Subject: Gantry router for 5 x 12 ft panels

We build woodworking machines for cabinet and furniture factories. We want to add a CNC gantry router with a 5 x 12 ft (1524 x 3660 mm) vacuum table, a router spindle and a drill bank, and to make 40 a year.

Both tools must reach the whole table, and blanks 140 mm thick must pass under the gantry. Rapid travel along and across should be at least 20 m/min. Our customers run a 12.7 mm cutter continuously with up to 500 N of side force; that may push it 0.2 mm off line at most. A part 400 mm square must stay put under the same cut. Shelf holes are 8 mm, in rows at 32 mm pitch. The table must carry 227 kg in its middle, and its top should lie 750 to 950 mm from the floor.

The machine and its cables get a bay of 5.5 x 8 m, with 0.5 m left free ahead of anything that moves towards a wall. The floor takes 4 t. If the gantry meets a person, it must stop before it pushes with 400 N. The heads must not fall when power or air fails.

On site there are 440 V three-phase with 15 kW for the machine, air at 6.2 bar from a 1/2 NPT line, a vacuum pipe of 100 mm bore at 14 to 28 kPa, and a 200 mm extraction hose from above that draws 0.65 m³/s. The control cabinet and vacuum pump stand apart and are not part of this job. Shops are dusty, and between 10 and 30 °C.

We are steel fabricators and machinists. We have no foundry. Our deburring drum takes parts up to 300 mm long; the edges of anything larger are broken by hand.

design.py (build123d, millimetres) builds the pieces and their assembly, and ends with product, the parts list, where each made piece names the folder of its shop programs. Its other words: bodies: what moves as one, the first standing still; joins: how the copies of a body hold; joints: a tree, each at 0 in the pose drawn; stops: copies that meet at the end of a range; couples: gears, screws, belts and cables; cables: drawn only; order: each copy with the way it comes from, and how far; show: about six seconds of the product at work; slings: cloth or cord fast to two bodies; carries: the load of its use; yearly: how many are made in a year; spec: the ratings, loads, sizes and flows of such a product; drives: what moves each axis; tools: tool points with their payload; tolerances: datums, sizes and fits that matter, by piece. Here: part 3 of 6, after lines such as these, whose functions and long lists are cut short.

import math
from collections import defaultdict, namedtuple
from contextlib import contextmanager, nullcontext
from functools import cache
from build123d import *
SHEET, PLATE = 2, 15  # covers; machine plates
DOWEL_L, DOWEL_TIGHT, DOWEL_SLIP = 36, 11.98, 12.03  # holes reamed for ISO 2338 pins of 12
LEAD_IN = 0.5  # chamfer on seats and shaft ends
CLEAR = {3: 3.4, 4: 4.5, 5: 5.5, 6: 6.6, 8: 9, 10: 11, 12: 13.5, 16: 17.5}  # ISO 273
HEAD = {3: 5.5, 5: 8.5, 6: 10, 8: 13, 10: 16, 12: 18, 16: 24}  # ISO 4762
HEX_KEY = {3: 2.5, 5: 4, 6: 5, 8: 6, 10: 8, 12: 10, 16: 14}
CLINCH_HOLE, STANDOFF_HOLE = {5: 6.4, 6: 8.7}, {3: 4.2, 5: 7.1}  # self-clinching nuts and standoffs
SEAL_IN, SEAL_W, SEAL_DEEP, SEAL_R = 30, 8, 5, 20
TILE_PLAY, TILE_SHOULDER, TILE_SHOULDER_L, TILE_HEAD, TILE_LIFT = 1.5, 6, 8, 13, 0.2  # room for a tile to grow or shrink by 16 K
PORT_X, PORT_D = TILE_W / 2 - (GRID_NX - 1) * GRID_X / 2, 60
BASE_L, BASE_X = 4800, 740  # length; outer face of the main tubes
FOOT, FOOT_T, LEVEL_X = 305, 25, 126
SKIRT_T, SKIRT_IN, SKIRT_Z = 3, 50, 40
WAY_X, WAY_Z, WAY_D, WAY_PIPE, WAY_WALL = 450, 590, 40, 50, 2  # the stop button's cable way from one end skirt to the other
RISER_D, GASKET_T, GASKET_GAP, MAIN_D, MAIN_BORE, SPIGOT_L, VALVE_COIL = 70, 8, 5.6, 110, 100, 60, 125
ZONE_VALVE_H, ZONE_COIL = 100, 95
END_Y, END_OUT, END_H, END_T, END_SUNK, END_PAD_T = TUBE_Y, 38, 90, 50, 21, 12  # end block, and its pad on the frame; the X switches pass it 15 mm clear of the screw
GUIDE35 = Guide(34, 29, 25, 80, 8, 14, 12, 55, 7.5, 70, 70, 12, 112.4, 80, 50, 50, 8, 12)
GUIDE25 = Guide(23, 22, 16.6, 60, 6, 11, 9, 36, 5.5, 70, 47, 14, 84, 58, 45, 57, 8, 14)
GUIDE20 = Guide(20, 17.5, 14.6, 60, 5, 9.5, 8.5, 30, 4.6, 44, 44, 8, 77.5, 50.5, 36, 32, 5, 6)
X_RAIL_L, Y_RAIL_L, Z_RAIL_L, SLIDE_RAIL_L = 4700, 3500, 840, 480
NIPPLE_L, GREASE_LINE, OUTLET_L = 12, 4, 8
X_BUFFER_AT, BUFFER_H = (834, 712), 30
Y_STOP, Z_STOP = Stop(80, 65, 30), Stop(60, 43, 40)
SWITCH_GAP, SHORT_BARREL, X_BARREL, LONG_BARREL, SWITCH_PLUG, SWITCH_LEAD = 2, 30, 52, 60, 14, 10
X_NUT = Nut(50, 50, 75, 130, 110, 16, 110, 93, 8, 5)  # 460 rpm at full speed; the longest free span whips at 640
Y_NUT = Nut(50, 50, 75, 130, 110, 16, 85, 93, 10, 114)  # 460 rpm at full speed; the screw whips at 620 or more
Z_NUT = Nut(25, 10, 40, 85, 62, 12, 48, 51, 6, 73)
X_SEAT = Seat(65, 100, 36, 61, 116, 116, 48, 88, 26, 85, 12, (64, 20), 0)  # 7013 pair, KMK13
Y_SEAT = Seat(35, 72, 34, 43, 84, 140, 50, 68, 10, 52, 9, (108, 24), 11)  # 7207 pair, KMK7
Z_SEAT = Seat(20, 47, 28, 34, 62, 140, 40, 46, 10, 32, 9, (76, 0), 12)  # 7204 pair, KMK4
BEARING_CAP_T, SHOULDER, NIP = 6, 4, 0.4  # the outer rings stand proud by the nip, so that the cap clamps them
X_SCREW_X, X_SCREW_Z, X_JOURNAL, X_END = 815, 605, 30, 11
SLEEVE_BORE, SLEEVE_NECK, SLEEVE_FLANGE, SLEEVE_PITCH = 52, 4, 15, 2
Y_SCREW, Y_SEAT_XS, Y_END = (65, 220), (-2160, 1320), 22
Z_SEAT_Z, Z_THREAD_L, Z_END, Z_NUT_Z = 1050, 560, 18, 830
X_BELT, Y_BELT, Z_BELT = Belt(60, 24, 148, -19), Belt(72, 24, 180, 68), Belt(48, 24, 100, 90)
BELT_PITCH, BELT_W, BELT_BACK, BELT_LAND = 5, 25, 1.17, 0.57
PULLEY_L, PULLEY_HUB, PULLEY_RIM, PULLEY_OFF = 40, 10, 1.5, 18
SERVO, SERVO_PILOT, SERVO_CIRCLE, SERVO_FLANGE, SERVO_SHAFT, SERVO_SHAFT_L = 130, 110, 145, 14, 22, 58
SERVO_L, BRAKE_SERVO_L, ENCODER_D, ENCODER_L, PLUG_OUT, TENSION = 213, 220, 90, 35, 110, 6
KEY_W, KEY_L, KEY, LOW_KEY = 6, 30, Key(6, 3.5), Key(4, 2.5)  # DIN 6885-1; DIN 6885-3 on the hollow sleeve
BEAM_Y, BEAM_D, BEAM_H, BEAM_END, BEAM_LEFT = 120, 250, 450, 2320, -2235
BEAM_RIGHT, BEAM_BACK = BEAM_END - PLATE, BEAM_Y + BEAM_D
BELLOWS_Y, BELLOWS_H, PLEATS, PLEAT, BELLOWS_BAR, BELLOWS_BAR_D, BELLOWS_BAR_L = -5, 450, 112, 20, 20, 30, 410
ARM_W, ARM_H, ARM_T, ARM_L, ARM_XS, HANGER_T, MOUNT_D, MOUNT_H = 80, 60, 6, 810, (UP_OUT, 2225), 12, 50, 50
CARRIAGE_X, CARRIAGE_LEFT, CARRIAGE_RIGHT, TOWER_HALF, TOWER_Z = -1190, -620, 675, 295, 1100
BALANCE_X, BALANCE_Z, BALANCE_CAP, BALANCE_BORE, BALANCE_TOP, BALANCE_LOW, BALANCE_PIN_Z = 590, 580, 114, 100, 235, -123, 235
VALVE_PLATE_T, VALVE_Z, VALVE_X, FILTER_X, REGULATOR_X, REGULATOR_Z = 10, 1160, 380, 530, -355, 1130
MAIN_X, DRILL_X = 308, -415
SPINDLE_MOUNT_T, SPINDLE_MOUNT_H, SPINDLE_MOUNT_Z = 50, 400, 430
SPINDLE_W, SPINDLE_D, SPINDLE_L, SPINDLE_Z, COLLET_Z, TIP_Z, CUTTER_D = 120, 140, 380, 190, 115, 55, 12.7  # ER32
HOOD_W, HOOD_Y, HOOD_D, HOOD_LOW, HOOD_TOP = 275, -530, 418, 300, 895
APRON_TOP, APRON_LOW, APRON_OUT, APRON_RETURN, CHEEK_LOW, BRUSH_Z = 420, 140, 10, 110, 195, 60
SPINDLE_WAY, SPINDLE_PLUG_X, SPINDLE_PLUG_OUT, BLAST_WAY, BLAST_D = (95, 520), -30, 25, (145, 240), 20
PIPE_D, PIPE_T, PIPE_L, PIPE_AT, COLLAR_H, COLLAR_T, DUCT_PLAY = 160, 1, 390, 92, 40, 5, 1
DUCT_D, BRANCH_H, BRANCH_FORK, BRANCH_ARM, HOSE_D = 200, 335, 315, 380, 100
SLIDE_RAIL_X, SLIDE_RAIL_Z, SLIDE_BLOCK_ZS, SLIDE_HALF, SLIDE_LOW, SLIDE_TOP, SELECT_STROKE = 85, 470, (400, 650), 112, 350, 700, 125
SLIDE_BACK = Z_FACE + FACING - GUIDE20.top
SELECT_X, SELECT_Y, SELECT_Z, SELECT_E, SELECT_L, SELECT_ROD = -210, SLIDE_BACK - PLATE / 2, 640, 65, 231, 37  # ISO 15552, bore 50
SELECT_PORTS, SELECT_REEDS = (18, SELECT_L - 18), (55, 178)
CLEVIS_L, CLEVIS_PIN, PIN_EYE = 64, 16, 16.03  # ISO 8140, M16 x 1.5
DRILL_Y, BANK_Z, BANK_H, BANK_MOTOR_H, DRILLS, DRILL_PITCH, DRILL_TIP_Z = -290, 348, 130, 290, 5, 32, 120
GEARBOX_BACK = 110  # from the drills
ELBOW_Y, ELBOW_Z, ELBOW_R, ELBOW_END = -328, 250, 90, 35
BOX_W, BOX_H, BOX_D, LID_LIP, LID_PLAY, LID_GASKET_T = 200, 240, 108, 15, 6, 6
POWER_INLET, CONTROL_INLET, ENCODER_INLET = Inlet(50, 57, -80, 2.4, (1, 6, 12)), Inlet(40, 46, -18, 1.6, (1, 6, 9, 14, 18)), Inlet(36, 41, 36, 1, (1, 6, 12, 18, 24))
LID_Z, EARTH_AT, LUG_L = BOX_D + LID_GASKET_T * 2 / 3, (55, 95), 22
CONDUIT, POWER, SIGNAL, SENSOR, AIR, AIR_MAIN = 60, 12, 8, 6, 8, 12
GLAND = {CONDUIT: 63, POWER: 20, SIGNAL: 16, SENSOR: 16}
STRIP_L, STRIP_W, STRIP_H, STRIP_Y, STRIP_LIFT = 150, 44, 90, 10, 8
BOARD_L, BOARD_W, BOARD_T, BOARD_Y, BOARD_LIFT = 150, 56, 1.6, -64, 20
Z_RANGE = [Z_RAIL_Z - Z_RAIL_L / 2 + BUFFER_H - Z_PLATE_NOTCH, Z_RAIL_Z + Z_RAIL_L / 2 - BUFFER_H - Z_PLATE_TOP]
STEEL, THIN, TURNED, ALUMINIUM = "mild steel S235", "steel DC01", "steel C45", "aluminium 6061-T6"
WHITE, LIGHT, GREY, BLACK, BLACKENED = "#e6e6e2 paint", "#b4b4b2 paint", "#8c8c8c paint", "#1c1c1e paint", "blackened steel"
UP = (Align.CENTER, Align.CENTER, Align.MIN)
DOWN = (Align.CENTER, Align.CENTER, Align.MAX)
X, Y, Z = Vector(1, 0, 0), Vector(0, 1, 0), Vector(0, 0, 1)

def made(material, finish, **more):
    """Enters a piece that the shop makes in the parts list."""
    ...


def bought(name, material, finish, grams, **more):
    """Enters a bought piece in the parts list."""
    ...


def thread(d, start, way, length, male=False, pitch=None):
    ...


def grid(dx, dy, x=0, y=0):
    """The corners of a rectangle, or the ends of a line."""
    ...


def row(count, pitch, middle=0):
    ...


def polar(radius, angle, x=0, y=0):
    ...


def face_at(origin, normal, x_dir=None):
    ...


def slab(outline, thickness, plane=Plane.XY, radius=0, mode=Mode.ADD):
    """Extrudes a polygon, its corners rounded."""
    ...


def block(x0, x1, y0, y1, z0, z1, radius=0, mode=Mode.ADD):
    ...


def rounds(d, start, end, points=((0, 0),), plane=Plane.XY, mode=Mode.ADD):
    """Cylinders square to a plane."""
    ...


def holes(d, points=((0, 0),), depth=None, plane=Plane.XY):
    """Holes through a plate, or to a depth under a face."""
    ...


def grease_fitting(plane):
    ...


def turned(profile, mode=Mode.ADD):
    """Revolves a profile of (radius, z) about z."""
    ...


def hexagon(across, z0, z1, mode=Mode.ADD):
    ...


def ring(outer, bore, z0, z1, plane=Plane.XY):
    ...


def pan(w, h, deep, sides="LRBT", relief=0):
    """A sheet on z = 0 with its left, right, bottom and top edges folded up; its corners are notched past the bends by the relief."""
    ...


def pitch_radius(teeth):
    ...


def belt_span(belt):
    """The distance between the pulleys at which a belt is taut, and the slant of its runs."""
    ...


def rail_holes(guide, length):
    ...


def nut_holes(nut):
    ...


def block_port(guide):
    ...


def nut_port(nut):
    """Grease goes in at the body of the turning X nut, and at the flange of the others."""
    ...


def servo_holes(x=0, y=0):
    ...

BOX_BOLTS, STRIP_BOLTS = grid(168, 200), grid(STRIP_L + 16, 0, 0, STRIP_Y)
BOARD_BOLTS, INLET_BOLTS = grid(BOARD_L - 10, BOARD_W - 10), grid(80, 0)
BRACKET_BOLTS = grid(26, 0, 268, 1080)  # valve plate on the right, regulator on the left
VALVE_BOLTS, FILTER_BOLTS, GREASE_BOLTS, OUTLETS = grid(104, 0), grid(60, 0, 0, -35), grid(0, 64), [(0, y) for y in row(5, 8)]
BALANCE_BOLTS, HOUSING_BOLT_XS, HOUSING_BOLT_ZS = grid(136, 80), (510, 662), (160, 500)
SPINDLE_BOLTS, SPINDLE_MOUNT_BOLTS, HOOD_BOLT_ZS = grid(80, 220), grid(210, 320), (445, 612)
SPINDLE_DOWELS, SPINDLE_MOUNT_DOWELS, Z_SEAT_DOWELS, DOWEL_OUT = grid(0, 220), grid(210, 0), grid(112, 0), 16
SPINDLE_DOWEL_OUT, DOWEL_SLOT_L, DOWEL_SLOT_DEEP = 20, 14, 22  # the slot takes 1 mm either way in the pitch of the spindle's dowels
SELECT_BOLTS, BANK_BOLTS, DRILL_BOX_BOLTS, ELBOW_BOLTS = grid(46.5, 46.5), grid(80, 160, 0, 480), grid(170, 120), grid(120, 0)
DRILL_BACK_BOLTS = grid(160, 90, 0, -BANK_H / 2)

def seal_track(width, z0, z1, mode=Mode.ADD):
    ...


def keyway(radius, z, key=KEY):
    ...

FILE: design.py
@made(THIN, BLACK)
def make_box_lid():
    with BuildPart() as part:
        pan(BOX_W + 2 * (SHEET + LID_PLAY), BOX_H + 2 * (SHEET + LID_PLAY), LID_LIP)
        holes(CLEAR[6], BOX_BOLTS)
    return part.part


@made("foam", "black rubber")
def make_lid_gasket():  # self-adhesive; the lid's posts let it be squeezed by a third
    with BuildPart() as part:
        Box(BOX_W + 2 * (LID_PLAY - SHEET), BOX_H + 2 * (LID_PLAY - SHEET), LID_GASKET_T, align=UP)
        block(9 - BOX_W / 2, BOX_W / 2 - 9, 9 - BOX_H / 2, BOX_H / 2 - 9, 0, LID_GASKET_T, 3, Mode.SUBTRACT)
    return part.part


@made("FR4", "green plastic")
def make_head_board():  # its lamps are for fault-finding, with the lid off
    with BuildPart() as part:
        Box(BOARD_L, BOARD_W, BOARD_T, align=UP)
        holes(3.2, BOARD_BOLTS)
    return part.part


# ---------------------------------------------------------------- standard parts

def shank(d, length):
    return [(0, -length), (d / 2 - 0.6, -length), (d / 2, 0.6 - length)]


@cache
def make_cap_screw(d, length):  # ISO 4762
    with BuildPart() as part:
        turned([*shank(d, length), (d / 2, 0), (HEAD[d] / 2, 0), (HEAD[d] / 2, 0.9 * d), (HEAD[d] / 2 - 0.1 * d, d), (0, d)])
        hexagon(HEX_KEY[d], 0.45 * d, d, Mode.SUBTRACT)
    return part.part


@cache
def make_button_screw(d, length):  # ISO 7380
    with BuildPart() as part:
        turned([*shank(d, length), (d / 2, 0), (0.95 * d, 0), (0.95 * d, 0.08 * d), (0.86 * d, 0.22 * d), (0.42 * d, 0.55 * d), (0, 0.55 * d)])
        hexagon(HEX_KEY[d] - 1, 0.15 * d, d, Mode.SUBTRACT)
    return part.part


@cache
def make_flat_screw(d, length):  # ISO 10642
    with BuildPart() as part:
        turned([*shank(d, length), (d / 2, -0.62 * d), (1.12 * d, 0), (0, 0)])
        hexagon(0.6 * d, -0.45 * d, 0, Mode.SUBTRACT)
    return part.part


@cache
def make_set_screw(d, length):  # ISO 4026
    with BuildPart() as part:
        turned([*shank(d, length), (d / 2, 0), (0, 0)])
        hexagon(d / 2, -d / 2, 0, Mode.SUBTRACT)
    return part.part


@bought("socket screw with captive washer M8x40", "steel", "black steel", 22, threads=[thread(8, (0, 0, 0), -Z, 40 - 1.6, True)])
def make_servo_screw():
    with BuildPart() as part:
        turned([*shank(8, 40 - 1.6), (4, 0), (8.5, 0), (8.5, 1.6), (6.5, 1.6), (6.5, 9.6), (0, 9.6)])
        hexagon(HEX_KEY[8], 5, 10, Mode.SUBTRACT)
    return part.part


@bought("ISO7040 M8", "steel", "zinc steel", 5)
def make_servo_nut():
    with BuildPart() as part:
        hexagon(13, 0, 6.8)
        rounds(12, 6.8, 9.2)
        holes(8)
    return part.part


@bought("socket set screw M24x25, for levelling", "steel", "black steel", 65, threads=[thread(24, (0, 0, 0), -Z, FOOT_T, True)])
def make_levelling_screw():
    return make_set_screw(24, FOOT_T)


@bought("ISO4017 M10x30", "steel", "zinc steel", 28)
def make_stop_bolt():
    with BuildPart() as part:
        turned([*shank(10, 30), (5, 0), (0, 0)])
        hexagon(16, 0, 6.4)
    return part.part


@bought("ISO4032 M10", "steel", "zinc steel", 10)
def make_stop_nut():
    with BuildPart() as part:
        hexagon(16, 0, 8.4)
        holes(10)
    return part.part


@bought(f"low-head shoulder screw {TILE_SHOULDER} x {TILE_SHOULDER_L}, thread M5, head {TILE_HEAD}", "steel", "black steel", 6, threads=[thread(5, (0, 0, 0), -Z, 10, True)])
def make_tile_screw():
    under, top = TILE_SHOULDER_L, TILE_SHOULDER_L + 3
    with BuildPart() as part:
        turned([*shank(5, 10), (2.5, 0), (TILE_SHOULDER / 2, 0), (TILE_SHOULDER / 2, under), (TILE_HEAD / 2, under), (TILE_HEAD / 2, top), (0, top)])
        hexagon(3, top - 2.5, top, Mode.SUBTRACT)
    return part.part


@bought(f"ISO2338 12x{DOWEL_L}", "steel", "bright steel", 32)
def make_dowel():
    with BuildPart() as part:
        rounds(12, 0, DOWEL_L)
        chamfer(part.edges().filter_by(GeomType.CIRCLE), 1.2)
    return part.part


def parallel_key(key):
    with BuildPart() as part:
        with BuildSketch(Plane.YZ):
            SlotOverall(KEY_L - 0.1, KEY_W - 0.02, rotation=90)
        extrude(amount=key.high)
    return part.part


@bought("parallel key DIN 6885-1 6x6x30", "steel C45", "bright steel", 8)
def make_key():
    return parallel_key(KEY)


@bought("parallel key DIN 6885-3 6x4x30", "steel C45", "bright steel", 5)
def make_low_key():
    return parallel_key(LOW_KEY)


def clinch_nut(d, outer, high):
    with BuildPart() as part:
        ring(outer, d, 0, high)
        ring(CLINCH_HOLE[d], d, -0.9, 0)
    return part.part


@bought("CLINCH M5", "steel", "zinc steel", 1)
def make_clinch_nut():
    return clinch_nut(5, 8.7, 2)


@bought("CLINCH M6", "steel", "zinc steel", 2)
def make_skirt_nut():
    return clinch_nut(6, 11, 4)


@bought(f"hexagon spacer M6 x {LID_Z - SHEET:g}, male and female", "steel", "zinc steel", 72, threads=[thread(6, (0, 0, 0), -Z, 10, True), thread(6, (0, 0, LID_Z - SHEET), -Z, 12)])
def make_lid_post():
    with BuildPart() as part:
        turned([*shank(6, 10), (3, 0), (0, 0)])
        hexagon(10, 0, LID_Z - SHEET)
        holes(6, depth=12, plane=Plane.XY.offset(LID_Z - SHEET))
    return part.part


@bought("earth ring terminal M6 for 6 mm2, serrated", "copper", "nickel", 3)
def make_earth_lug():
    with BuildPart() as part:
        rounds(12, 0, 1)
        block(-3, 3, -LUG_L, 0, 0, 1)
        rounds(7, 12, LUG_L, [(0, 3.6)], Plane.XZ)
        holes(6.4)
    return part.part


def standoff(d, length):
    with BuildPart() as part:
        ring(STANDOFF_HOLE[d], d, 0, length)
    return part.part


@bought(f"STANDOFF M3x{BOARD_LIFT}", "steel", "zinc steel", 1)
def make_board_standoff():
    return standoff(3, BOARD_LIFT)


@bought(f"STANDOFF M5x{STRIP_LIFT}", "steel", "zinc steel", 1)
def make_strip_standoff():
    return standoff(5, STRIP_LIFT)


@bought("fluted thumb screw M5x8, head 25", "PA6", "black plastic", 7, threads=[thread(5, (0, 0, 0), -Z, 8, True)])
def make_thumb_screw():
    with BuildPart() as part:
        turned([*shank(5, 8), (2.5, 0), (6, 0), (6, 7), (12.5, 9), (12.5, 16), (10, 18), (0, 18)])
        holes(6, [polar(14, 45 * k) for k in range(8)])
    return part.part


def grommet(hole, bore, outer, flange, panel):
    with BuildPart() as part:
        ring(outer, bore, 0, flange)
        ring(outer, bore, -panel - flange, -panel)
        ring(hole, bore, -panel, 0)
    return part.part


@bought("rubber grommet for a 40 mm hole, 40 x 30, 2 mm panel", "rubber", "black rubber", 7, flexible=True)
def make_grommet():
    return grommet(WAY_D, 30, 44, 3, SHEET)


@bought("rubber grommet for a 40 mm hole, 40 x 30, 3 mm panel", "rubber", "black rubber", 7, flexible=True)
def make_skirt_grommet():
    return grommet(WAY_D, 30, 44, 3, SKIRT_T)


@bought("rubber grommet for a 20 mm hole, 20 x 15, 2 mm panel", "rubber", "black rubber", 1, flexible=True)
def make_small_grommet():
    return grommet(BLAST_D, 15, 25, 2, SHEET)


def lock_nut(d, outer, thick):
    with BuildPart() as part:
        turned([(d / 2, 0), (outer / 2 - 4, 0), (outer / 2, 2), (outer / 2, thick), (d / 2, thick)])
        with PolarLocations(outer / 2, 4):
            Box(4, 5, 3 * thick, mode=Mode.SUBTRACT)
    return part.part


def lock_nut_sold(size, d, pitch, thick, grams):
    return bought(f"slotted lock nut KMK{size} M{d}x{pitch} with locking insert", "steel", "bright steel", grams, threads=[thread(d, (0, 0, 0), Z, thick, pitch=pitch)])


@lock_nut_sold(13, X_SEAT.bore, SLEEVE_PITCH, X_SEAT.nut_t, 200)
def make_x_lock_nut():
    return lock_nut(X_SEAT.bore, X_SEAT.nut_d, X_SEAT.nut_t)


@lock_nut_sold(7, Y_SEAT.bore, 1.5, Y_SEAT.nut_t, 60)
def make_y_lock_nut():
    return lock_nut(Y_SEAT.bore, Y_SEAT.nut_d, Y_SEAT.nut_t)


@lock_nut_sold(4, Z_SEAT.bore, 1, Z_SEAT.nut_t, 20)
def make_z_lock_nut():
    return lock_nut(Z_SEAT.bore, Z_SEAT.nut_d, Z_SEAT.nut_t)


@lock_nut_sold(6, X_JOURNAL, 1.5, 9, 50)
def make_tension_nut():
    return lock_nut(X_JOURNAL, 45, 9)


def buffer_body(d):
    with BuildPart() as part:
        turned([*shank(8, 10), (4, 0), (d / 2, 0), (d / 2, BUFFER_H - 1), (d / 2 - 1, BUFFER_H), (0, BUFFER_H)])
    return part.part


def buffer_sold(d, kilonewtons, grams):
    return bought(f"urethane rubber buffer {d}x{BUFFER_H}, 90 Shore A, {kilonewtons} kN, stud M8x10", "rubber", "black rubber", grams, threads=[thread(8, (0, 0, 0), -Z, 10, True)])


@buffer_sold(Z_STOP.d, 10, 70)
def make_buffer():
    return buffer_body(Z_STOP.d)


@buffer_sold(Y_STOP.d, 5, 42)
def make_y_buffer():
    return buffer_body(Y_STOP.d)


@bought(f"rubber mount {MOUNT_D}x{MOUNT_H}, 40 Shore A, stud M10x10 and tapped M10", "rubber", "black rubber", 180, threads=[thread(10, (0, 0, 0), -Z, 10, True), thread(10, (0, 0, MOUNT_H), -Z, 14)])
def make_rubber_mount():
    with BuildPart() as part:
        turned([*shank(10, 10), (5, 0), (MOUNT_D / 2, 0), (MOUNT_D / 2, MOUNT_H), (5, MOUNT_H), (5, MOUNT_H - 14), (0, MOUNT_H - 14)])
    return part.part


# ---------------------------------------------------------------- guides, ball screws, bearings and belts

GUIDE_NAMES = {GUIDE35: "profile rail and carriage 35, standard, 49.5 kN", GUIDE25: "profile rail and carriage 25, flanged, 26.5 kN", GUIDE20: "profile rail and carriage 20, standard, 17.8 kN"}


def rail_section(guide, length, play=0, mode=Mode.ADD):
    w, n, h = guide.w / 2 + play, guide.waist / 2 + play, guide.h
    half = [(w, 0), (w, h * 0.45), (n, h * 0.58), (n, h * 0.68), (w, h * 0.8), (w, h * 0.95 + play), (w - h * 0.05, h + play)]
    slab(half + [(-y, z) for y, z in half[::-1]], length, Plane.YZ.offset(-length / 2), mode=mode)


def rail(guide, length):
    with BuildPart() as part:
        rail_section(guide, length)
        holes(guide.screw + 1, rail_holes(guide, length))
        holes(guide.bore, rail_holes(guide, length), guide.sink, Plane.XY.offset(guide.h))
    return part.part


def guide_block(guide):
    with BuildPart() as part:
        block(-guide.steel / 2, guide.steel / 2, -guide.body / 2, guide.body / 2, guide.gap, guide.top)
        block(-guide.steel / 2, guide.steel / 2, -guide.block_w / 2, guide.block_w / 2, guide.top - guide.flange, guide.top)
        block(-guide.length / 2, guide.length / 2, 1 - guide.body / 2, guide.body / 2 - 1, guide.gap, guide.top - 2)  # end caps with wipers
        rail_section(guide, guide.length, 0.05, Mode.SUBTRACT)
        grease_fitting(block_port(guide))
        holes(guide.tap, grid(guide.bx, guide.by), guide.deep, Plane.XY.offset(guide.top))
    return part.part


def block_sold(guide, grams):
    return bought(GUIDE_NAMES[guide], "bearing steel", "ground steel", grams, threads=[thread(guide.tap, (x, y, guide.top), -Z, guide.deep) for x, y in grid(guide.bx, guide.by)])


@bought(GUIDE_NAMES[GUIDE35], "bearing steel", "ground steel", 6.3 * X_RAIL_L)
def make_x_rail():
    return rail(GUIDE35, X_RAIL_L)


@bought(GUIDE_NAMES[GUIDE35], "bearing steel", "ground steel", 6.3 * Y_RAIL_L)
def make_y_rail():
    return rail(GUIDE35, Y_RAIL_L)


@bought(GUIDE_NAMES[GUIDE25], "bearing steel", "ground steel", 3.2 * Z_RAIL_L)
def make_z_rail():
    return rail(GUIDE25, Z_RAIL_L)


@bought(GUIDE_NAMES[GUIDE20], "bearing steel", "ground steel", 2.2 * SLIDE_RAIL_L)
def make_slide_rail():
    return rail(GUIDE20, SLIDE_RAIL_L)


@block_sold(GUIDE35, 1450)
def make_guide_block():
    return guide_block(GUIDE35)


@block_sold(GUIDE25, 590)
def make_z_block():
    return guide_block(GUIDE25)


@block_sold(GUIDE20, 300)
def make_slide_block():
    return guide_block(GUIDE20)


def ball_screw_sold(nut, grams, threads, finish="bright steel"):
    return bought(f"ball screw and nut {nut.d} x {nut.lead}, ends machined", "bearing steel", finish, grams, threads=threads)


def ball_nut_sold(nut, grams):
    return ball_screw_sold(nut, grams, [thread(nut.d, (0, 0, nut.pilot), -Z, nut.length, pitch=nut.lead)], "grey steel")


def ball_nut(nut):  # DIN 69051 flange
    r = nut.body / 2 - 0.01
    with BuildPart() as part:
        rounds(nut.flange, -nut.thick, 0)
        if nut.flats < nut.flange:
            Box(2 * nut.flange, nut.flats, 4 * nut.thick, mode=Mode.INTERSECT)
        turned([(0, nut.pilot - nut.length), (r, nut.pilot - nut.length), (r, nut.pilot - 1), (r - 1, nut.pilot), (0, nut.pilot)])
        grease_fitting(nut_port(nut))
        holes(nut.d)
        holes(CLEAR[nut.screw], nut_holes(nut))
    return part.part

@ball_nut_sold(X_NUT, 3100)
def make_x_ball_nut():
    return ball_nut(X_NUT)


@ball_nut_sold(Y_NUT, 3000)
def make_y_ball_nut():
    return ball_nut(Y_NUT)


@ball_nut_sold(Z_NUT, 570)
def make_z_ball_nut():
    return ball_nut(Z_NUT)


X_TIP, X_SHOULDER = BASE_L / 2 - END_Y + X_END, BASE_L / 2 - END_Y - END_T - 3
Y_PULLEY_X, Z_PULLEY_Z = BEAM_LEFT - PULLEY_OFF, TOWER_Z + PULLEY_OFF


def journal(seat, start, way):
    """Where the shoulder of a bearing journal lies, and where its thread ends."""
    return start + way * (seat.thick - seat.pair), start + way * (seat.thick + seat.ring + seat.nut_t + 3)


Y_NEAR, Y_FAR = journal(Y_SEAT, Y_PULLEY_X - Y_SEAT_XS[0], 1), journal(Y_SEAT, Y_PULLEY_X - Y_SEAT_XS[1], -1)
Z_NEAR = journal(Z_SEAT, Z_SEAT_Z - Z_PULLEY_Z, 1)


def driven_end(nut, seat, near, end):
    return [(nut.d / 2, near[0]), (seat.bore / 2, near[0]), (seat.bore / 2, near[1] - LEAD_IN), (seat.bore / 2 - LEAD_IN, near[1]), (end / 2, near[1]), (end / 2, PULLEY_L - 1), (end / 2 - 1, PULLEY_L), (0, PULLEY_L)]


@ball_screw_sold(X_NUT, 64000, [thread(X_NUT.d, (0, 0, -X_SHOULDER), Z, 2 * X_SHOULDER, True, X_NUT.lead), *[thread(X_JOURNAL, way * X_TIP, -way, 15, True, 1.5) for way in (Z, -Z)]], "dark grey steel")
def make_x_ball_screw():
    end = [(X_NUT.d / 2, X_SHOULDER), (X_JOURNAL / 2, X_SHOULDER), (X_JOURNAL / 2, X_TIP - 1), (X_JOURNAL / 2 - 1, X_TIP), (0, X_TIP)]
    with BuildPart() as part:
        turned([(r, -z) for r, z in end[::-1]] + end)
        with Locations(*[(X_JOURNAL / 2, 0, way * (X_TIP - X_END - END_T / 2)) for way in (-1, 1)]):
            Box(4, X_JOURNAL, 16, mode=Mode.SUBTRACT)  # flats for the set screws
    return part.part


@ball_screw_sold(Y_NUT, 50000, [thread(Y_NUT.d, (0, 0, Y_FAR[0]), Z, Y_NEAR[0] - Y_FAR[0], True, Y_NUT.lead), thread(Y_SEAT.bore, (0, 0, Y_NEAR[1]), -Z, 15, True, 1.5), thread(Y_SEAT.bore, (0, 0, Y_FAR[1]), Z, 15, True, 1.5)])
def make_y_ball_screw():
    r = Y_SEAT.bore / 2
    with BuildPart() as part:
        turned([(0, Y_FAR[1]), (r - 1, Y_FAR[1]), (r, Y_FAR[1] + 1), (r, Y_FAR[0]), (Y_NUT.d / 2, Y_FAR[0]), *driven_end(Y_NUT, Y_SEAT, Y_NEAR, Y_END)])
        keyway(Y_END / 2, PULLEY_L / 2)
    return part.part


@ball_screw_sold(Z_NUT, 2000, [thread(Z_NUT.d, (0, 0, Z_NEAR[0]), -Z, Z_THREAD_L, True, Z_NUT.lead), thread(Z_SEAT.bore, (0, 0, Z_NEAR[1]), -Z, 13, True, 1)])
def make_z_ball_screw():
    with BuildPart() as part:
        turned([*shank(Z_NUT.d, Z_THREAD_L - Z_NEAR[0]), *driven_end(Z_NUT, Z_SEAT, Z_NEAR, Z_END)])
        keyway(Z_END / 2, PULLEY_L / 2)
    return part.part


def bearing_ring(seat, inner):
    """The inner rings of a back-to-back pair with their two rows of balls, or the outer rings with their seals."""
    land, crest, play = seat.bore / 2 + SHOULDER, seat.outer / 2 - SHOULDER, 0 if inner else 0.03
    races = [(r + play, z + way * (seat.pair / 7 - (r - land) / 3 + play)) for z in row(2, seat.pair / 2, seat.pair / 2) for r, way in ((land, -1), (crest, -1), (crest, 1), (land, 1))]
    r, c = (seat.bore / 2, 1) if inner else (seat.outer / 2, -1)
    ends = [(land, 0)] if inner else [(crest, 0), (crest, 0.8), (land + play, 0.8)]
    with BuildPart() as part:
        turned([(r, 1), (r + c, 0), *ends, *races, *[(x, seat.pair - z) for x, z in ends[::-1]], (r + c, seat.pair), (r, seat.pair - 1)])
    return part.part


def bearing_sold(number, seat, grams):
    return bought(f"angular contact ball bearing pair {number} DB, sealed, {seat.bore} x {seat.outer} x {seat.pair}", "bearing steel", "ground steel", grams)


@bearing_sold(7013, X_SEAT, 430)
def make_x_bearing_inner():
    return bearing_ring(X_SEAT, True)


@bearing_sold(7013, X_SEAT, 450)
def make_x_bearing_outer():
    return bearing_ring(X_SEAT, False)


@bearing_sold(7207, Y_SEAT, 280)
def make_y_bearing_inner():
    return bearing_ring(Y_SEAT, True)


@bearing_sold(7207, Y_SEAT, 290)
def make_y_bearing_outer():
    return bearing_ring(Y_SEAT, False)


@bearing_sold(7204, Z_SEAT, 100)
def make_z_bearing_inner():
    return bearing_ring(Z_SEAT, True)


@bearing_sold(7204, Z_SEAT, 110)
def make_z_bearing_outer():
    return bearing_ring(Z_SEAT, False)


def pulley(teeth, bore, flanged, key=KEY):
    rim = pitch_radius(teeth) - BELT_LAND
    groove = [(-1.95, 0), (-1.5, 1.4), (-0.7, 2.16), (0.7, 2.16), (1.5, 1.4), (1.95, 0)]
    with BuildPart() as part:
        slab([polar(rim - deep, 360 * k / teeth + math.degrees(along / rim)) for k in range(teeth) for along, deep in groove], PULLEY_L - PULLEY_HUB, Plane.XY.offset(PULLEY_HUB))
        rounds(bore + 16, 0, PULLEY_HUB)
        for z in (PULLEY_HUB, PULLEY_L - PULLEY_RIM) if flanged else ():
            rounds(2 * rim + 6, z, z + PULLEY_RIM)
        holes(bore + 0.02)
        block(0, bore / 2 + key.high - key.sunk + 0.2, -KEY_W / 2, KEY_W / 2, 0, PULLEY_L, mode=Mode.SUBTRACT)
        rounds(5, 0, bore, plane=face_at((0, 0, PULLEY_HUB / 2), Y), mode=Mode.SUBTRACT)
    return part.part


def pulley_sold(teeth, bore, grams):
    return bought(f"timing pulley HTD 5M, {teeth} teeth, {BELT_W} mm belt, bore {bore}, keyway", "steel", "black steel", grams, threads=[thread(5, (0, bore / 2, PULLEY_HUB / 2), Y, 8)])


@pulley_sold(X_BELT.large, X_SEAT.bore, 930)
def make_x_pulley():
    return pulley(X_BELT.large, X_SEAT.bore, False, LOW_KEY)


@pulley_sold(Y_BELT.large, Y_END, 2250)
def make_y_pulley():
    return pulley(Y_BELT.large, Y_END, False)


@pulley_sold(Z_BELT.large, Z_END, 970)
def make_z_pulley():
    return pulley(Z_BELT.large, Z_END, False)


@pulley_sold(Y_BELT.small, SERVO_SHAFT, 200)
def make_servo_pulley():
    return pulley(Y_BELT.small, SERVO_SHAFT, True)


def belt_point(belt, s, out):
    """The point s along the pitch line from where it leaves the large pulley, and out from that line."""
    (span, slant), r1, r2 = belt_span(belt), pitch_radius(belt.large), pitch_radius(belt.small)
    run, wrap, normal = span * math.cos(slant), r2 * (math.pi - 2 * slant), 90 - math.degrees(slant)
    s %= belt.teeth * BELT_PITCH
    if s < run:
        return polar(s, normal - 90, *polar(r1 + out, normal))
    if s < run + wrap:
        return polar(r2 + out, normal - math.degrees((s - run) / r2), span)
    if s < 2 * run + wrap:
        return polar(s - run - wrap, -normal - 90, *polar(r2 + out, -normal, span))
    return polar(r1 + out, -normal - math.degrees((s - 2 * run - wrap) / r1))


def toothed_belt(belt):
    span, slant = belt_span(belt)
    r1, r2, normal = pitch_radius(belt.large) + BELT_BACK, pitch_radius(belt.small) + BELT_BACK, 90 - math.degrees(slant)
    tooth = [(-1.8, 0), (-0.8, 1.9), (0.8, 1.9), (1.8, 0)]
    with BuildPart() as part:
        with BuildSketch(Plane.XY.offset(-BELT_W / 2)):
            with BuildLine():
                Line(polar(r1, normal), polar(r2, normal, span))
                ThreePointArc(polar(r2, normal, span), (span + r2, 0), polar(r2, -normal, span))
                Line(polar(r2, -normal, span), polar(r1, -normal))
                ThreePointArc(polar(r1, -normal), (-r1, 0), polar(r1, normal))
            make_face()
        extrude(amount=BELT_W, dir=Z)
        slab([belt_point(belt, k * BELT_PITCH + along, 0.03 - BELT_LAND - deep) for k in range(belt.teeth) for along, deep in tooth], BELT_W, Plane.XY.offset(-BELT_W / 2), mode=Mode.SUBTRACT)
    return part.part


def belt_sold(belt):
    return bought(f"timing belt round-tooth 5 mm, {BELT_W} wide, endless, {belt.teeth * BELT_PITCH} long, {belt.teeth} teeth", "rubber", "black rubber", round(0.42 * belt.teeth), flexible=True)


@belt_sold(X_BELT)
def make_x_belt():
    return toothed_belt(X_BELT)


@belt_sold(Y_BELT)
def make_y_belt():
    return toothed_belt(Y_BELT)


@belt_sold(Z_BELT)
def make_z_belt():
    return toothed_belt(Z_BELT)


# ---------------------------------------------------------------- motors, tools and cylinders

SERVO_NAME = "AC servo motor 130, 1.5 kW, 10 N m, 1500 rpm, 230 V 6 A, with 2500-line encoder"
BRAKE_SERVO_NAME = "AC servo motor 130, 1 kW, 4 N m, 2500 rpm, 230 V 4 A, with 2500-line encoder and 8 N m spring brake 24 V"
SPINDLE_NAME = "router spindle motor 7.5 kW, 18000 rpm, 380 V 16 A, fan-cooled, ER32 nose, with thermistor"
BANK_NAME = "drill bank: five-spindle gearbox at 32 mm with motor 1.5 kW, 3450 rpm, 440 V 3 A"
BALANCE_NAME = "tie-rod air cylinder 100 x 320 with middle flange, 2280 N pull at 3.1 bar"
SELECT_NAME = "ISO air cylinder 50 x 130 with two reed switches and pilot check valves, 990 N pull at 6 bar"


def servo_plugs(length):
    """Power, encoder and brake plugs, from the flange."""
    return [20 - length, -length - ENCODER_L / 2, *[55 - length] * (length > SERVO_L)]


def servo_stator(length):
    half = SERVO / 2
    with BuildPart() as part:
        block(-half, half, -half, half, -length, -SERVO_FLANGE)
        chamfer(part.edges().filter_by(Axis.Z), 22)
        holes(22, servo_holes(), length)  # room for the nuts
        block(-half, half, -half, half, -SERVO_FLANGE, 0, 10)
        turned([(0, 0), (SERVO_PILOT / 2, 0), (SERVO_PILOT / 2, 5), (SERVO_PILOT / 2 - 1, 6), (0, 6)])
        rounds(ENCODER_D, -length - ENCODER_L, -length)
        plugs = [(0, z) for z in servo_plugs(length)]
        rounds(22, -PLUG_OUT, -30, plugs, Plane.XZ)  # keyed M23 sockets with their plugs
        rounds(28, 12 - PLUG_OUT, 32 - PLUG_OUT, plugs, Plane.XZ)
        rotor_room(length, 0.03, 0.5, Mode.SUBTRACT)
        holes(CLEAR[8], servo_holes())
    return part.part


def rotor_room(length, play=0, gap=0, mode=Mode.ADD):
    """Shaft, magnets, the brake's disc in the longer servo, and the encoder's disc."""
    r, back = SERVO_SHAFT / 2 + play, -length - 20
    discs = [(30, back, back + 2), *[(45, 15 - length, 21 - length)] * (length > SERVO_L), (35, -145, -30)]
    turned([(0, back - gap), *[p for rim, z0, z1 in discs for p in ((r, z0 - gap), (rim + gap, z0 - gap), (rim + gap, z1 + gap), (r, z1 + gap))][1:],
            (r, -22 - play), (20 + play, -22 - play), (20 + play, play - 8), (r, play - 8), (r, SERVO_SHAFT_L - 1), (r - 1, SERVO_SHAFT_L), (0, SERVO_SHAFT_L)], mode)


def servo_rotor(length):
    with BuildPart() as part:
        rotor_room(length)
        keyway(SERVO_SHAFT / 2, PULLEY_OFF + PULLEY_L / 2)
    return part.part


@bought(SERVO_NAME, "steel", BLACK, 8700)
def make_servo_stator():
    return servo_stator(SERVO_L)


@bought(SERVO_NAME, "steel", "bright steel", 2800)
def make_servo_rotor():
    return servo_rotor(SERVO_L)


@bought(BRAKE_SERVO_NAME, "steel", BLACK, 7600)
def make_z_servo_stator():
    return servo_stator(BRAKE_SERVO_L)


@bought(BRAKE_SERVO_NAME, "steel", "bright steel", 2200)
def make_z_servo_rotor():
    return servo_rotor(BRAKE_SERVO_L)


COLLET_LIP = 10
COLLET_CONE = [(16, COLLET_LIP), (16 - 30 * math.tan(math.radians(8)), COLLET_LIP + 30)]  # ISO 15488, ER32


def spindle_shaft(play=0, gap=0, mode=Mode.ADD):
    """Shaft with its nose bearings, rotor and fan."""
    r, low = 20 + play, COLLET_Z - SPINDLE_Z + COLLET_LIP
    turned([(0, low), (r, low), (r, -15 - play), (30 + play, -15 - play), (30 + play, 20 + play), (r, 20 + play), (r, 80 - gap), (32 + gap, 80 - gap), (32 + gap, 300 + gap),
            (r - 5, 300 + gap), (r - 5, SPINDLE_L + 15 - gap), (45 + gap, SPINDLE_L + 15 - gap), (45 + gap, SPINDLE_L + 40 + gap), (0, SPINDLE_L + 40 + gap)], mode)


@bought(SPINDLE_NAME, "aluminium", "aluminium", 21000, threads=[thread(8, (x, SPINDLE_D / 2, SPINDLE_MOUNT_Z - SPINDLE_Z + z), -Y, 16) for x, z in SPINDLE_BOLTS])
def make_spindle_stator():
    with BuildPart() as part:
        block(-SPINDLE_W / 2, SPINDLE_W / 2, -SPINDLE_D / 2, SPINDLE_D / 2, 0, SPINDLE_L, 12)
        rounds(90, -30, 0)
        rounds(110, SPINDLE_L, SPINDLE_L + 50)
        block(SPINDLE_PLUG_X - 20, SPINDLE_PLUG_X + 60, -SPINDLE_D / 2 - SPINDLE_PLUG_OUT, 0, SPINDLE_WAY[1] - SPINDLE_Z - 35, SPINDLE_WAY[1] - SPINDLE_Z + 35, 4)
        spindle_shaft(0.03, 0.5, Mode.SUBTRACT)
        holes(16, [polar(30, 60 * k) for k in range(6)], 10, Plane.XY.offset(SPINDLE_L + 50))
        foot = face_at((0, SPINDLE_D / 2, SPINDLE_MOUNT_Z - SPINDLE_Z), Y)
        holes(8, SPINDLE_BOLTS, 16, foot)
        holes(DOWEL_TIGHT, SPINDLE_DOWELS, DOWEL_L - SPINDLE_DOWEL_OUT + 2, foot)
    return part.part


@bought(SPINDLE_NAME, "steel", "bright steel", 7000, threads=[thread(40, (0, 0, COLLET_Z - SPINDLE_Z + COLLET_LIP), Z, 18, True, 1.5)])
def make_spindle_rotor():
    low = COLLET_Z - SPINDLE_Z
    with BuildPart() as part:
        spindle_shaft()
        turned([(r, low + z) for r, z in ((0, COLLET_LIP), *COLLET_CONE, (COLLET_CONE[1][0], 50), (0, 50))], Mode.SUBTRACT)
    return part.part


@bought("spring collet ER32 for 12.7, snapped into its clamping nut M40x1.5", "steel", "bright steel", 290, threads=[thread(40, (0, 0, 23), -Z, 14, pitch=1.5)])
def make_collet():
    grip = CUTTER_D / 2 - 0.02
    with BuildPart() as part:
        turned([(grip, 0), (21, 0), (25, 4), (25, 23), (20, 23), (20, COLLET_LIP - 1), (16, COLLET_LIP - 1), *COLLET_CONE, (grip, COLLET_CONE[1][1])])
        with Locations((0, 0, COLLET_LIP)), PolarLocations(0, 3):
            Box(36, 0.6, 40, align=UP, mode=Mode.SUBTRACT)
    return part.part


def flutes(d, z0, z1, hand=1):
    """A right-hand tool cuts turning clockwise, seen from above."""
    for way in (1, -1):
        slab([(way * d / 6, 0), (way * d, 0), (way * d, -hand * way * d), (way * d / 6, -hand * way * d)], z1 - z0, Plane.XY.offset(z0), mode=Mode.SUBTRACT)


@bought("straight router cutter 12.7 x 100, two carbide flutes", "tool steel", "bright steel", 85)
def make_cutter():
    with BuildPart() as part:
        rounds(CUTTER_D, 0, COLLET_Z - TIP_Z + 40)
        chamfer(part.edges().sort_by(Axis.Z)[-1], LEAD_IN)
        flutes(CUTTER_D, 0, 40)
    return part.part


BANK_BACK = SLIDE_BACK - PLATE - DRILL_Y


@bought(BANK_NAME, "aluminium", "dark grey paint", 20000, threads=[*[thread(8, (x, BANK_BACK, z - BANK_Z), -Y, 18) for x, z in BANK_BOLTS], *[thread(5, (x, y, 0), -Z, 12) for x, y in DRILL_BOX_BOLTS],
                                                                   *[thread(5, (x, GEARBOX_BACK, z), -Y, 12) for x, z in DRILL_BACK_BOLTS]])
def make_drill_bank():
    spindles = [(x, 0) for x in row(DRILLS, DRILL_PITCH)]
    with BuildPart() as part:
        block(-100, 100, -75, GEARBOX_BACK, -BANK_H, 0, 10)
        block(-60, 60, GEARBOX_BACK, BANK_BACK, 8, 250)
        block(-60, 60, 40, 116, 0, 80)
        rounds(130, 0, BANK_MOTOR_H)
        rounds(28, BANK_MOTOR_H, BANK_MOTOR_H + 25)  # plug
        rounds(20.06, -BANK_H, -30, spindles, mode=Mode.SUBTRACT)
        block(-81, 81, -17, 17, -60.03, -44.97, 10, Mode.SUBTRACT)  # room of the gears
        rounds(20.06, -30, 260, mode=Mode.SUBTRACT)
        rounds(71, 59, 201, mode=Mode.SUBTRACT)
        holes(8, [(x, BANK_Z - z) for x, z in BANK_BOLTS], 18, face_at((0, BANK_BACK, 0), Y))
        holes(5, DRILL_BOX_BOLTS, 12)
        holes(5, [(x, -z) for x, z in DRILL_BACK_BOLTS], 12, face_at(Y * GEARBOX_BACK, Y))
    return part.part


def drill_spindle():
    rounds(20, -BANK_H - 25, -31)
    rounds(DRILL_PITCH - 0.4, -60, -45)  # gear
    rounds(10, -BANK_H - 25, -BANK_H - 10, mode=Mode.SUBTRACT)


@bought(BANK_NAME, "steel", "bright steel", 350, threads=[thread(10, (0, 0, -BANK_H - 25), Z, 15)])
def make_drill_spindle():
    with BuildPart() as part:
        drill_spindle()
    return part.part


@bought(BANK_NAME, "steel", "bright steel", 4200, threads=[thread(10, (0, 0, -BANK_H - 25), Z, 15)])
def make_drill_rotor():
    with BuildPart() as part:
        drill_spindle()
        rounds(20, -31, 259)
        rounds(70, 60, 200)
    return part.part


def dowel_drill(hand):
    length = BANK_Z - BANK_H - 25 - DRILL_TIP_Z
    with BuildPart() as part:
        turned([(0, -length), (1, 2 - length), (4, 2 - length), (4, -14), (8, -10), (8, 0), (5, 0), (5, 11), (4, 12), (0, 12)])
        flutes(8, -length, -20, hand)
    return part.part


@bought("dowel drill 8 mm with M10 shank, right-hand", "tool steel", "bright steel", 40, threads=[thread(10, (0, 0, 0), Z, 12, True)])
def make_right_drill():
    return dowel_drill(1)


@bought("dowel drill 8 mm with M10 shank, left-hand", "tool steel", "bright steel", 40, threads=[thread(10, (0, 0, 0), Z, 12, True)])
def make_left_drill():  # its thread and its spindle's are left-handed too
    return dowel_drill(-1)


BALANCE_TIES = grid(BALANCE_CAP - 25, BALANCE_CAP - 25)


@bought(BALANCE_NAME, "steel", BLACK, 5200)
def make_balance_caps():
    half = BALANCE_CAP / 2
    with BuildPart() as part:
        block(-80, 80, -60, 60, 0, 25, 6)
        holes(BALANCE_BORE + 8)
        block(-half, half, -half, half, BALANCE_TOP, BALANCE_TOP + 25, 8)
        block(-half, half, -half, half, BALANCE_LOW - 30, BALANCE_LOW, 8)
        rounds(10, BALANCE_LOW, BALANCE_TOP, BALANCE_TIES)
        rounds(16, BALANCE_TOP, BALANCE_TOP + 33, BALANCE_TIES)
        rounds(16, BALANCE_TOP, BALANCE_TOP + 45, [(half - 14, 0)])  # push-in fitting; a hollow tie rod leads the air under the piston
        holes(25.06, depth=30, plane=Plane.XY.offset(BALANCE_LOW))
        holes(CLEAR[8], BALANCE_BOLTS)
    return part.part


@bought(BALANCE_NAME, "aluminium", "chrome", 1300)
def make_balance_barrel():
    with BuildPart() as part:
        ring(BALANCE_BORE + 8, BALANCE_BORE, BALANCE_LOW, BALANCE_TOP)
    return part.part


def piston_rod(bore, rod, shoulder, piston):
    with BuildPart() as part:
        turned([*shank(16, 28 - shoulder), (8, shoulder), (rod / 2, shoulder), (rod / 2, piston), (bore / 2 - 0.03, piston), (bore / 2 - 0.03, piston + 30), (0, piston + 30)])
    return part.part


@bought(BALANCE_NAME, "steel", "chrome", 2300, threads=[thread(16, (0, 0, BALANCE_PIN_Z + CLEVIS_L - BALANCE_Z), -Z, 28, True, 1.5)])
def make_balance_rod():
    return piston_rod(BALANCE_BORE, 25, BALANCE_PIN_Z + CLEVIS_L - BALANCE_Z, BALANCE_LOW - Z_RANGE[0] + 20)


@bought(SELECT_NAME, "aluminium", "dark grey paint", 1500, threads=[thread(8, (x, y, 0), Z, 16) for x, y in SELECT_BOLTS])
def make_select_cylinder():
    half = SELECT_E / 2
    with BuildPart() as part:
        block(2 - half, half - 2, 2 - half, half - 2, 0, SELECT_L, 12)
        for z in (0, SELECT_L - 35):
            block(-half, half, -half, half, z, z + 35, 4)
        rounds(40, -20, 0)
        rounds(14, 0, half + 15, [(0, z) for z in SELECT_PORTS], Plane.XZ)  # push-in fittings
        for z in SELECT_REEDS:
            block(half - 3, half + 4, -4, 4, z - 15, z + 15)
        rounds(50, 35, 35 + SELECT_STROKE + 35, mode=Mode.SUBTRACT)
        rounds(20.06, -20, 35, mode=Mode.SUBTRACT)
        rounds(8, 0, 16, SELECT_BOLTS, mode=Mode.SUBTRACT)
    return part.part


@bought(SELECT_NAME, "steel", "chrome", 650, threads=[thread(16, (0, 0, -SELECT_ROD), -Z, 28, True, 1.5)])
def make_select_rod():
    return piston_rod(50, 20, -SELECT_ROD, 40 + SELECT_STROKE)


@bought("rod clevis ISO 8140 M16x1.5", "steel", "zinc steel", 290, threads=[thread(16, (0, 0, CLEVIS_L), -Z, 32, pitch=1.5)])
def make_clevis():
    with BuildPart() as part:
        block(-16, 16, -16, 16, -19, 42, 2)
        rounds(26, 42, CLEVIS_L)
        Box(40, 16, 64, mode=Mode.SUBTRACT)
        holes(16, depth=32, plane=Plane.XY.offset(CLEVIS_L))
        holes(CLEVIS_PIN + 0.04, plane=Plane.XZ)
    return part.part


@bought("clevis pin ISO 2341 16 x 40 with groove", "steel", "zinc steel", 70)
def make_clevis_pin():
    r = CLEVIS_PIN / 2
    with BuildPart() as part:
        turned([(0, -22), (r - 1, -22), (r, -21), (r, -17.35), (r - 2, -17.35), (r - 2, -16), (r, -16), (r, 16), (r + 4, 16), (r + 4, 20), (0, 20)])
    return part.part


@bought("DIN6799 12", "spring steel", "black steel", 2)
def make_pin_clip():
    with BuildPart() as part:
        ring(23, CLEVIS_PIN - 4, 0, 1.3)
        block(0, 12, -5.1, 5.1, 0, 2, mode=Mode.SUBTRACT)
    return part.part


# ---------------------------------------------------------------- electrics and air

def proximity_switch(barrel):
    """The sensing face lies on z = 0 and looks down; the lead leaves the plug sideways."""
    with BuildPart() as part:
        turned([*shank(18, 0), (9, barrel), (7, barrel), (7, barrel + SWITCH_PLUG), (0, barrel + SWITCH_PLUG)])
    return part.part


def switch_sold(kind, barrel, grams):
    return bought(f"inductive {kind}, M18x1, {barrel} long, flush, range 5 mm, 24 V, with angled plug", "brass", "nickel", grams, threads=[thread(18, (0, 0, barrel), -Z, barrel, True)])


@switch_sold("proximity switch, normally closed", X_BARREL, 60)
def make_x_limit_switch():
    return proximity_switch(X_BARREL)


@switch_sold("proximity switch, normally closed", SHORT_BARREL, 40)
def make_limit_switch():
    return proximity_switch(SHORT_BARREL)


@switch_sold("safety switch, PL d, two monitored outputs that are on only while it sees its target", LONG_BARREL, 70)
def make_bumper_switch():
    return proximity_switch(LONG_BARREL)


@bought("lock nut M18x1 for a proximity switch", "brass", "nickel", 9, threads=[thread(18, (0, 0, 0), Z, 5)])
def make_switch_nut():
    return panel_nut(18, 24)


@bought("emergency stop button 22 mm, 40 mm head, twist release, 2 NC, 240 V 3 A", "PA6", "red plastic", 70, threads=[thread(22, (0, 0, 0), -Z, 16, True, 1.5)])
def make_stop_button():
    with BuildPart() as part:
        turned([(0, -47), (9, -47), (9, -16), (11, -16), (11, 0), (14.75, 0), (14.75, 11), (9, 11), (9, 20), (20, 22), (20, 33), (12, 39), (0, 39)])
    return part.part


def panel_nut(d, across):
    with BuildPart() as part:
        hexagon(across, 0, 5)
        holes(d)
    return part.part


def gland(d, bore, across, length):
    with BuildPart() as part:
        turned([*shank(d, 10), (d / 2, 0), (d / 2 + 1, 0), (d / 2 + 1, length - 3), (d / 2 - 1, length), (0, length)])
        hexagon(across, 0, 5)
        holes(min(bore + 0.4, d - 7))
        holes(bore + 0.4, depth=length - 5, plane=Plane.XY.offset(length))
    return part.part


def gland_sold(kind, d, grams, male):
    return bought(f"{kind} M{d}x1.5", "brass", "nickel", grams, threads=[thread(d, (0, 0, 0), -Z if male else Z, 10 if male else 5, male, 1.5)])


@gland_sold("cable gland", GLAND[SIGNAL], 18, True)
def make_small_gland():
    return gland(GLAND[SIGNAL], SIGNAL, 20, 22)


@gland_sold("cable gland", GLAND[POWER], 32, True)
def make_large_gland():
    return gland(GLAND[POWER], POWER, 24, 25)


@gland_sold("conduit gland", GLAND[CONDUIT], 240, True)
def make_conduit_gland():
    return gland(GLAND[CONDUIT], CONDUIT, 70, 45)


@gland_sold("panel nut", GLAND[SIGNAL], 6, False)
def make_small_panel_nut():
    return panel_nut(GLAND[SIGNAL], 20)


@gland_sold("panel nut", GLAND[POWER], 9, False)
def make_large_panel_nut():
    return panel_nut(GLAND[POWER], 24)


@gland_sold("panel nut", 22, 9, False)
def make_button_nut():
    return panel_nut(22, 27)


@gland_sold("panel nut", GLAND[CONDUIT], 48, False)
def make_conduit_nut():
    return panel_nut(GLAND[CONDUIT], 70)


def cabinet_inlet(inlet):
    """Pins in a keyed shell; the live contacts of the cabinet's cable are sockets, and no plug fits another shell."""
    r, pitch = inlet.d / 2, (inlet.d / 2 - 6) / (len(inlet.rings) - 1)
    with BuildPart() as part:
        turned([*shank(inlet.d, 10), (r, 0), (r + 4, 0), (r + 4, 4), (r + 1, 4), (r + 1, 28), (r - 2, 28), (r - 2, 14), (0, 14)])
        block(r - 4, r - 1, -1.5, 1.5, 14, 26)
        rounds(inlet.pin, 14, 21, [polar(pitch * n, 360 * k / count) for n, count in enumerate(inlet.rings) for k in range(count)])
    return part.part


def inlet_sold(inlet, rating, grams):
    return gland_sold(f"keyed circular panel connector, {sum(inlet.rings)} pins, {rating},", inlet.d, grams, True)


@inlet_sold(POWER_INLET, "600 V 22 A", 230)
def make_power_inlet():
    return cabinet_inlet(POWER_INLET)


@inlet_sold(CONTROL_INLET, "60 V 10 A", 160)
def make_control_inlet():
    return cabinet_inlet(CONTROL_INLET)


@inlet_sold(ENCODER_INLET, "60 V 3 A, screened", 130)
def make_encoder_inlet():
    return cabinet_inlet(ENCODER_INLET)


@gland_sold("panel nut", POWER_INLET.d, 35, False)
def make_power_inlet_nut():
    return panel_nut(POWER_INLET.d, POWER_INLET.across)


@gland_sold("panel nut", CONTROL_INLET.d, 22, False)
def make_control_inlet_nut():
    return panel_nut(CONTROL_INLET.d, CONTROL_INLET.across)


@gland_sold("panel nut", ENCODER_INLET.d, 18, False)
def make_encoder_inlet_nut():
    return panel_nut(ENCODER_INLET.d, ENCODER_INLET.across)


@bought("terminal strip on DIN rail, 24 three-level terminals, 600 V 30 A", "PA6", "grey plastic", 450)
def make_terminal_strip():
    half = STRIP_W / 2
    with BuildPart() as part:
        block(-STRIP_L / 2 - 14, STRIP_L / 2 + 14, STRIP_Y - 12, STRIP_Y + 12, 0, 6)
        slab([(STRIP_Y + way * y, z) for way in (1, -1) for y, z in [(half, 6), (half, STRIP_H - 8), (half - 8, STRIP_H)][::way]], STRIP_L, Plane.YZ.offset(-STRIP_L / 2))
        holes(4, [p for x in row(24, 6) for p in grid(0, 16, x, STRIP_Y)], 6, Plane.XY.offset(STRIP_H))
        holes(CLEAR[5], STRIP_BOLTS)
    return part.part


@bought("air inlet block 1/2 NPT with shut-off coupling", "aluminium", "dark grey paint", 600)
def make_air_inlet():
    with BuildPart() as part:
        block(-50, 50, -20, 20, 0, 6, 4)
        block(-28, 28, -40, 45, 0, 75, 6)
        rounds(22, 0, 60, [(0, 45)], Plane.XZ)
        rounds(26, 0, 110)
        holes(14, depth=30, plane=Plane.XY.offset(110))
        holes(CLEAR[6], INLET_BOLTS)
    return part.part


@bought("solenoid vacuum valve DN100, normally open, 24 V 20 W, with vacuum switch and clamp collar", "aluminium", "aluminium", 3200)
def make_vacuum_valve():
    bore, socket = MAIN_BORE / 2, MAIN_D / 2
    with BuildPart() as part:
        turned([(socket, -35), (socket + 7, -35), (socket + 7, 0), (70, 5), (70, 55), (socket, 60), (socket, 100), (bore, 100), (bore, 0), (socket, 0)])
        block(-25, 25, 62, VALVE_COIL, 8, 52, 4)
    return part.part


@bought("solenoid vacuum valve, bore 60, normally open, 24 V 8 W, with clamp collar and loop-through plug", "aluminium", "aluminium", 1100)
def make_zone_valve():  # shuts off a zone that no work covers
    bore, socket = PORT_D / 2, RISER_D / 2
    with BuildPart() as part:
        turned([(socket, -25), (socket + 6, -25), (socket + 6, 0), (46, 5), (46, 55), (socket, 60), (socket, ZONE_VALVE_H), (bore, ZONE_VALVE_H), (bore, 0), (socket, 0)])
        block(38, ZONE_COIL, -22, 22, 8, 52, 4)
    return part.part


@bought("valve bank of three 3/2 solenoid valves, 24 V 3 W", "aluminium", "aluminium", 1300)
def make_valve_bank():
    with BuildPart() as part:
        block(-60, 60, -50, 50, 0, 6, 3)
        block(-44, 44, -50, 50, 0, 30)
        for x in row(3, 29):
            block(x - 13, x + 13, -40, 40, 30, 65, 2)
            block(x - 11, x + 11, 40, 85, 34, 62, 2)  # coil with plug
            rounds(12, 65, 72, [(x, 15)])
        rounds(14, 0, 68, [(x, 18) for x in row(3, 29)], Plane.XZ)
        rounds(14, -68, 0, [(0, 16)], Plane.XZ)
        holes(CLEAR[6], VALVE_BOLTS)
    return part.part


def air_regulator(bowl):
    block(-25, 25, -25, 25, 0, 60, 5)
    rounds(36, -80, bowl, [(0, 35)], Plane.XZ)  # knob and bowl
    turned([(0, 60), (8, 60), (8, 66), (22, 66), (22, 84), (19, 84), (19, 82), (0, 82)])  # gauge
    rounds(18, -42, 42, [(0, 35)], Plane.YZ)


@bought("filter regulator G1/2 with gauge and pressure switch, 10 bar", "aluminium", "chrome", 650)
def make_filter_regulator():
    with BuildPart() as part:
        air_regulator(100)
        block(-40, 40, -45, -25, 0, 6, 3)
        holes(CLEAR[6], FILTER_BOLTS)
    return part.part


@bought("relieving precision regulator G1/4 with inlet check valve, gauge and bracket, 10 bar", "aluminium", "chrome", 480)
def make_balance_regulator():
    bolts = [(-x - REGULATOR_X, z - REGULATOR_Z) for x, z in BRACKET_BOLTS]
    with BuildPart() as part:
        air_regulator(45)
        slab([(-20, 0), (-20, bolts[0][1] - 12), (bolts[0][0] + 12, bolts[0][1] - 12), (bolts[0][0] + 12, bolts[0][1] + 12), (20, bolts[0][1] + 12), (20, 0)], 6)
        holes(CLEAR[6], bolts)
    return part.part


@bought("grease manifold with nipple and five metered rear outlets", "steel", "black steel", 250)
def make_grease_manifold():
    with BuildPart() as part:
        block(-12, 12, -39, 39, 0, 6, 3)
        block(-12, 12, -21, 21, 0, 25)
        rounds(6, -OUTLET_L, 0, OUTLETS)
        turned([(0, 25), (4, 25), (2.5, 32), (3.3, 35), (2, 38), (0, 38)])
        holes(CLEAR[6], GREASE_BOLTS)
    return part.part


# ---------------------------------------------------------------- seals, bellows, brushes, ducts and the work

@bought("foam seal cord 8 x 7, joined to a ring", "foam", "black rubber", 30)
def make_plenum_seal():
    with BuildPart() as part:
        seal_track(SEAL_W, 0, SEAL_DEEP + 2)
    return part.part


BELLOWS_SPANS = {-1: (CARRIAGE_X + CARRIAGE_LEFT, BEAM_LEFT), 1: (CARRIAGE_X + CARRIAGE_RIGHT, BEAM_RIGHT)}


def bellows(side):
    """Pleated cloth with a stiff card at each end; x = 0 is the carriage's edge."""
    card, length = 1, abs(BELLOWS_SPANS[side][1] - BELLOWS_SPANS[side][0]) - BELLOWS_BAR_D
    step = (length - 2 * card) / (2 * PLEATS)
    skin, back = 0.4 * math.hypot(1, PLEAT / step), BELLOWS_Y + PLEAT
    front = [(card + k * step, BELLOWS_Y + k % 2 * (PLEAT - skin)) for k in range(2 * PLEATS + 1)]
    outline = [(0, BELLOWS_Y), *front, (length, BELLOWS_Y), (length, back), (length - card, back), *[(x, y + skin) for x, y in front[::-1]], (card, back), (0, back)]
    with BuildPart() as part:
        slab([(side * x, y) for x, y in outline], BELLOWS_H)
    return part.part


def bellows_sold(side):
    return bought(f"pleated way bellows {BELLOWS_H} high, 300 to 2900 long, {'left' if side < 0 else 'right'}", "fabric", "black rubber", 1400, flexible=True)


@bellows_sold(-1)
def make_left_bellows():
    return bellows(-1)


@bellows_sold(1)
def make_right_bellows():
    return bellows(1)


def brush(length, drop):
    """Bristles in a spring channel that grips a sheet's edge, which stands on z = 0."""
    with BuildPart() as part:
        block(-length / 2, length / 2, -2.5, 2.5, -10, 10)
        block(-length / 2, length / 2, -SHEET / 2, SHEET / 2, 0, 10, mode=Mode.SUBTRACT)
        with Locations(*[(x, 0, -10) for x in row(length // 10, 10)]):
            Box(9, 4, drop - 10, align=DOWN)
    return part.part


def brush_sold(length, drop):
    return bought(f"clip-on strip brush {length} x {drop}, nylon", "PA6", "black plastic", round(length * drop / 250))


FRONT_BRUSH, CORNER_BRUSH, SIDE_BRUSH = (270, APRON_LOW - BRUSH_Z), (110, APRON_LOW - BRUSH_Z), (270, CHEEK_LOW - BRUSH_Z)
DRILL_BRUSH, DRILL_SIDE_BRUSH = (420, 52), (220, 52)


@brush_sold(*FRONT_BRUSH)
def make_front_brush():
    return brush(*FRONT_BRUSH)


@brush_sold(*CORNER_BRUSH)
def make_corner_brush():
    return brush(*CORNER_BRUSH)


@brush_sold(*SIDE_BRUSH)
def make_side_brush():
    return brush(*SIDE_BRUSH)


@brush_sold(*DRILL_BRUSH)
def make_drill_brush():
    return brush(*DRILL_BRUSH)


@brush_sold(*DRILL_SIDE_BRUSH)
def make_drill_side_brush():
    return brush(*DRILL_SIDE_BRUSH)


BRANCH_WAY, NIPPLE_R = Vector(-1, 0, -1).normalized(), (PIPE_D - DUCT_PLAY) / 2 - PIPE_T
BRANCH_AT = Vector(MAIN_X, HOOD_Y + PIPE_AT, HOOD_TOP + PIPE_L)


@bought("reducing duct branch 200-160-100, 45 degrees, galvanised", "galvanised steel", "zinc steel", 2400, threads=[thread(5, way * NIPPLE_R - Z * COLLAR_H / 2, -way, COLLAR_T) for way in (X, -X)])
def make_dust_branch():
    small, large, arm = PIPE_D / 2, DUCT_D / 2, Plane((0, 0, BRANCH_FORK), Y, BRANCH_WAY)
    with BuildPart() as part:
        turned([(0, -COLLAR_H), (NIPPLE_R, -COLLAR_H), (NIPPLE_R, 0), (small + 2, 0), (small + 2, 8), (large, 85), (large, 100), (large + 3, 105), (large, 110), (large, BRANCH_H), (0, BRANCH_H)])
        rounds(HOSE_D, 50, BRANCH_ARM, plane=arm)
        turned([(0, -COLLAR_H), (NIPPLE_R - COLLAR_T, -COLLAR_H), (NIPPLE_R - COLLAR_T, 3), (large - 1.2, 86), (large - 1.2, BRANCH_H), (0, BRANCH_H)], Mode.SUBTRACT)
        rounds(HOSE_D - 2, 0, BRANCH_ARM, plane=arm, mode=Mode.SUBTRACT)
        holes(5, [(0, -COLLAR_H / 2)], plane=Plane.YZ)
    return part.part


@bought("flanged duct elbow 100, 90 degrees", "galvanised steel", LIGHT, 800)
def make_dust_elbow():
    with BuildPart() as part:
        block(-70, 70, -56, 56, 0, SHEET, 10)
        holes(HOSE_D - 3)
        holes(CLEAR[5], ELBOW_BOLTS)
        with BuildLine(Plane.YZ):
            FilletPolyline((0, SHEET), (0, ELBOW_END + ELBOW_R), (ELBOW_END + ELBOW_R, ELBOW_END + ELBOW_R), radius=ELBOW_R)
        with BuildSketch(Plane.XY.offset(SHEET)):
            Circle(HOSE_D / 2)
            Circle(HOSE_D / 2 - 1.5, mode=Mode.SUBTRACT)
        sweep()
    return part.part


CUFF, CUFF_WALL = 35, 2
Hose = namedtuple("Hose", "bore swell rib pitch points start end")  # points: between the cuffs
MAIN_HOSE = Hose(DUCT_D, 22, 3.5, 30, [BRANCH_AT + p for p in ((0, 0, BRANCH_H), (-85, -45, 600), (-130, -150, 1170), (-130, -250, 1900))], Z, Z)
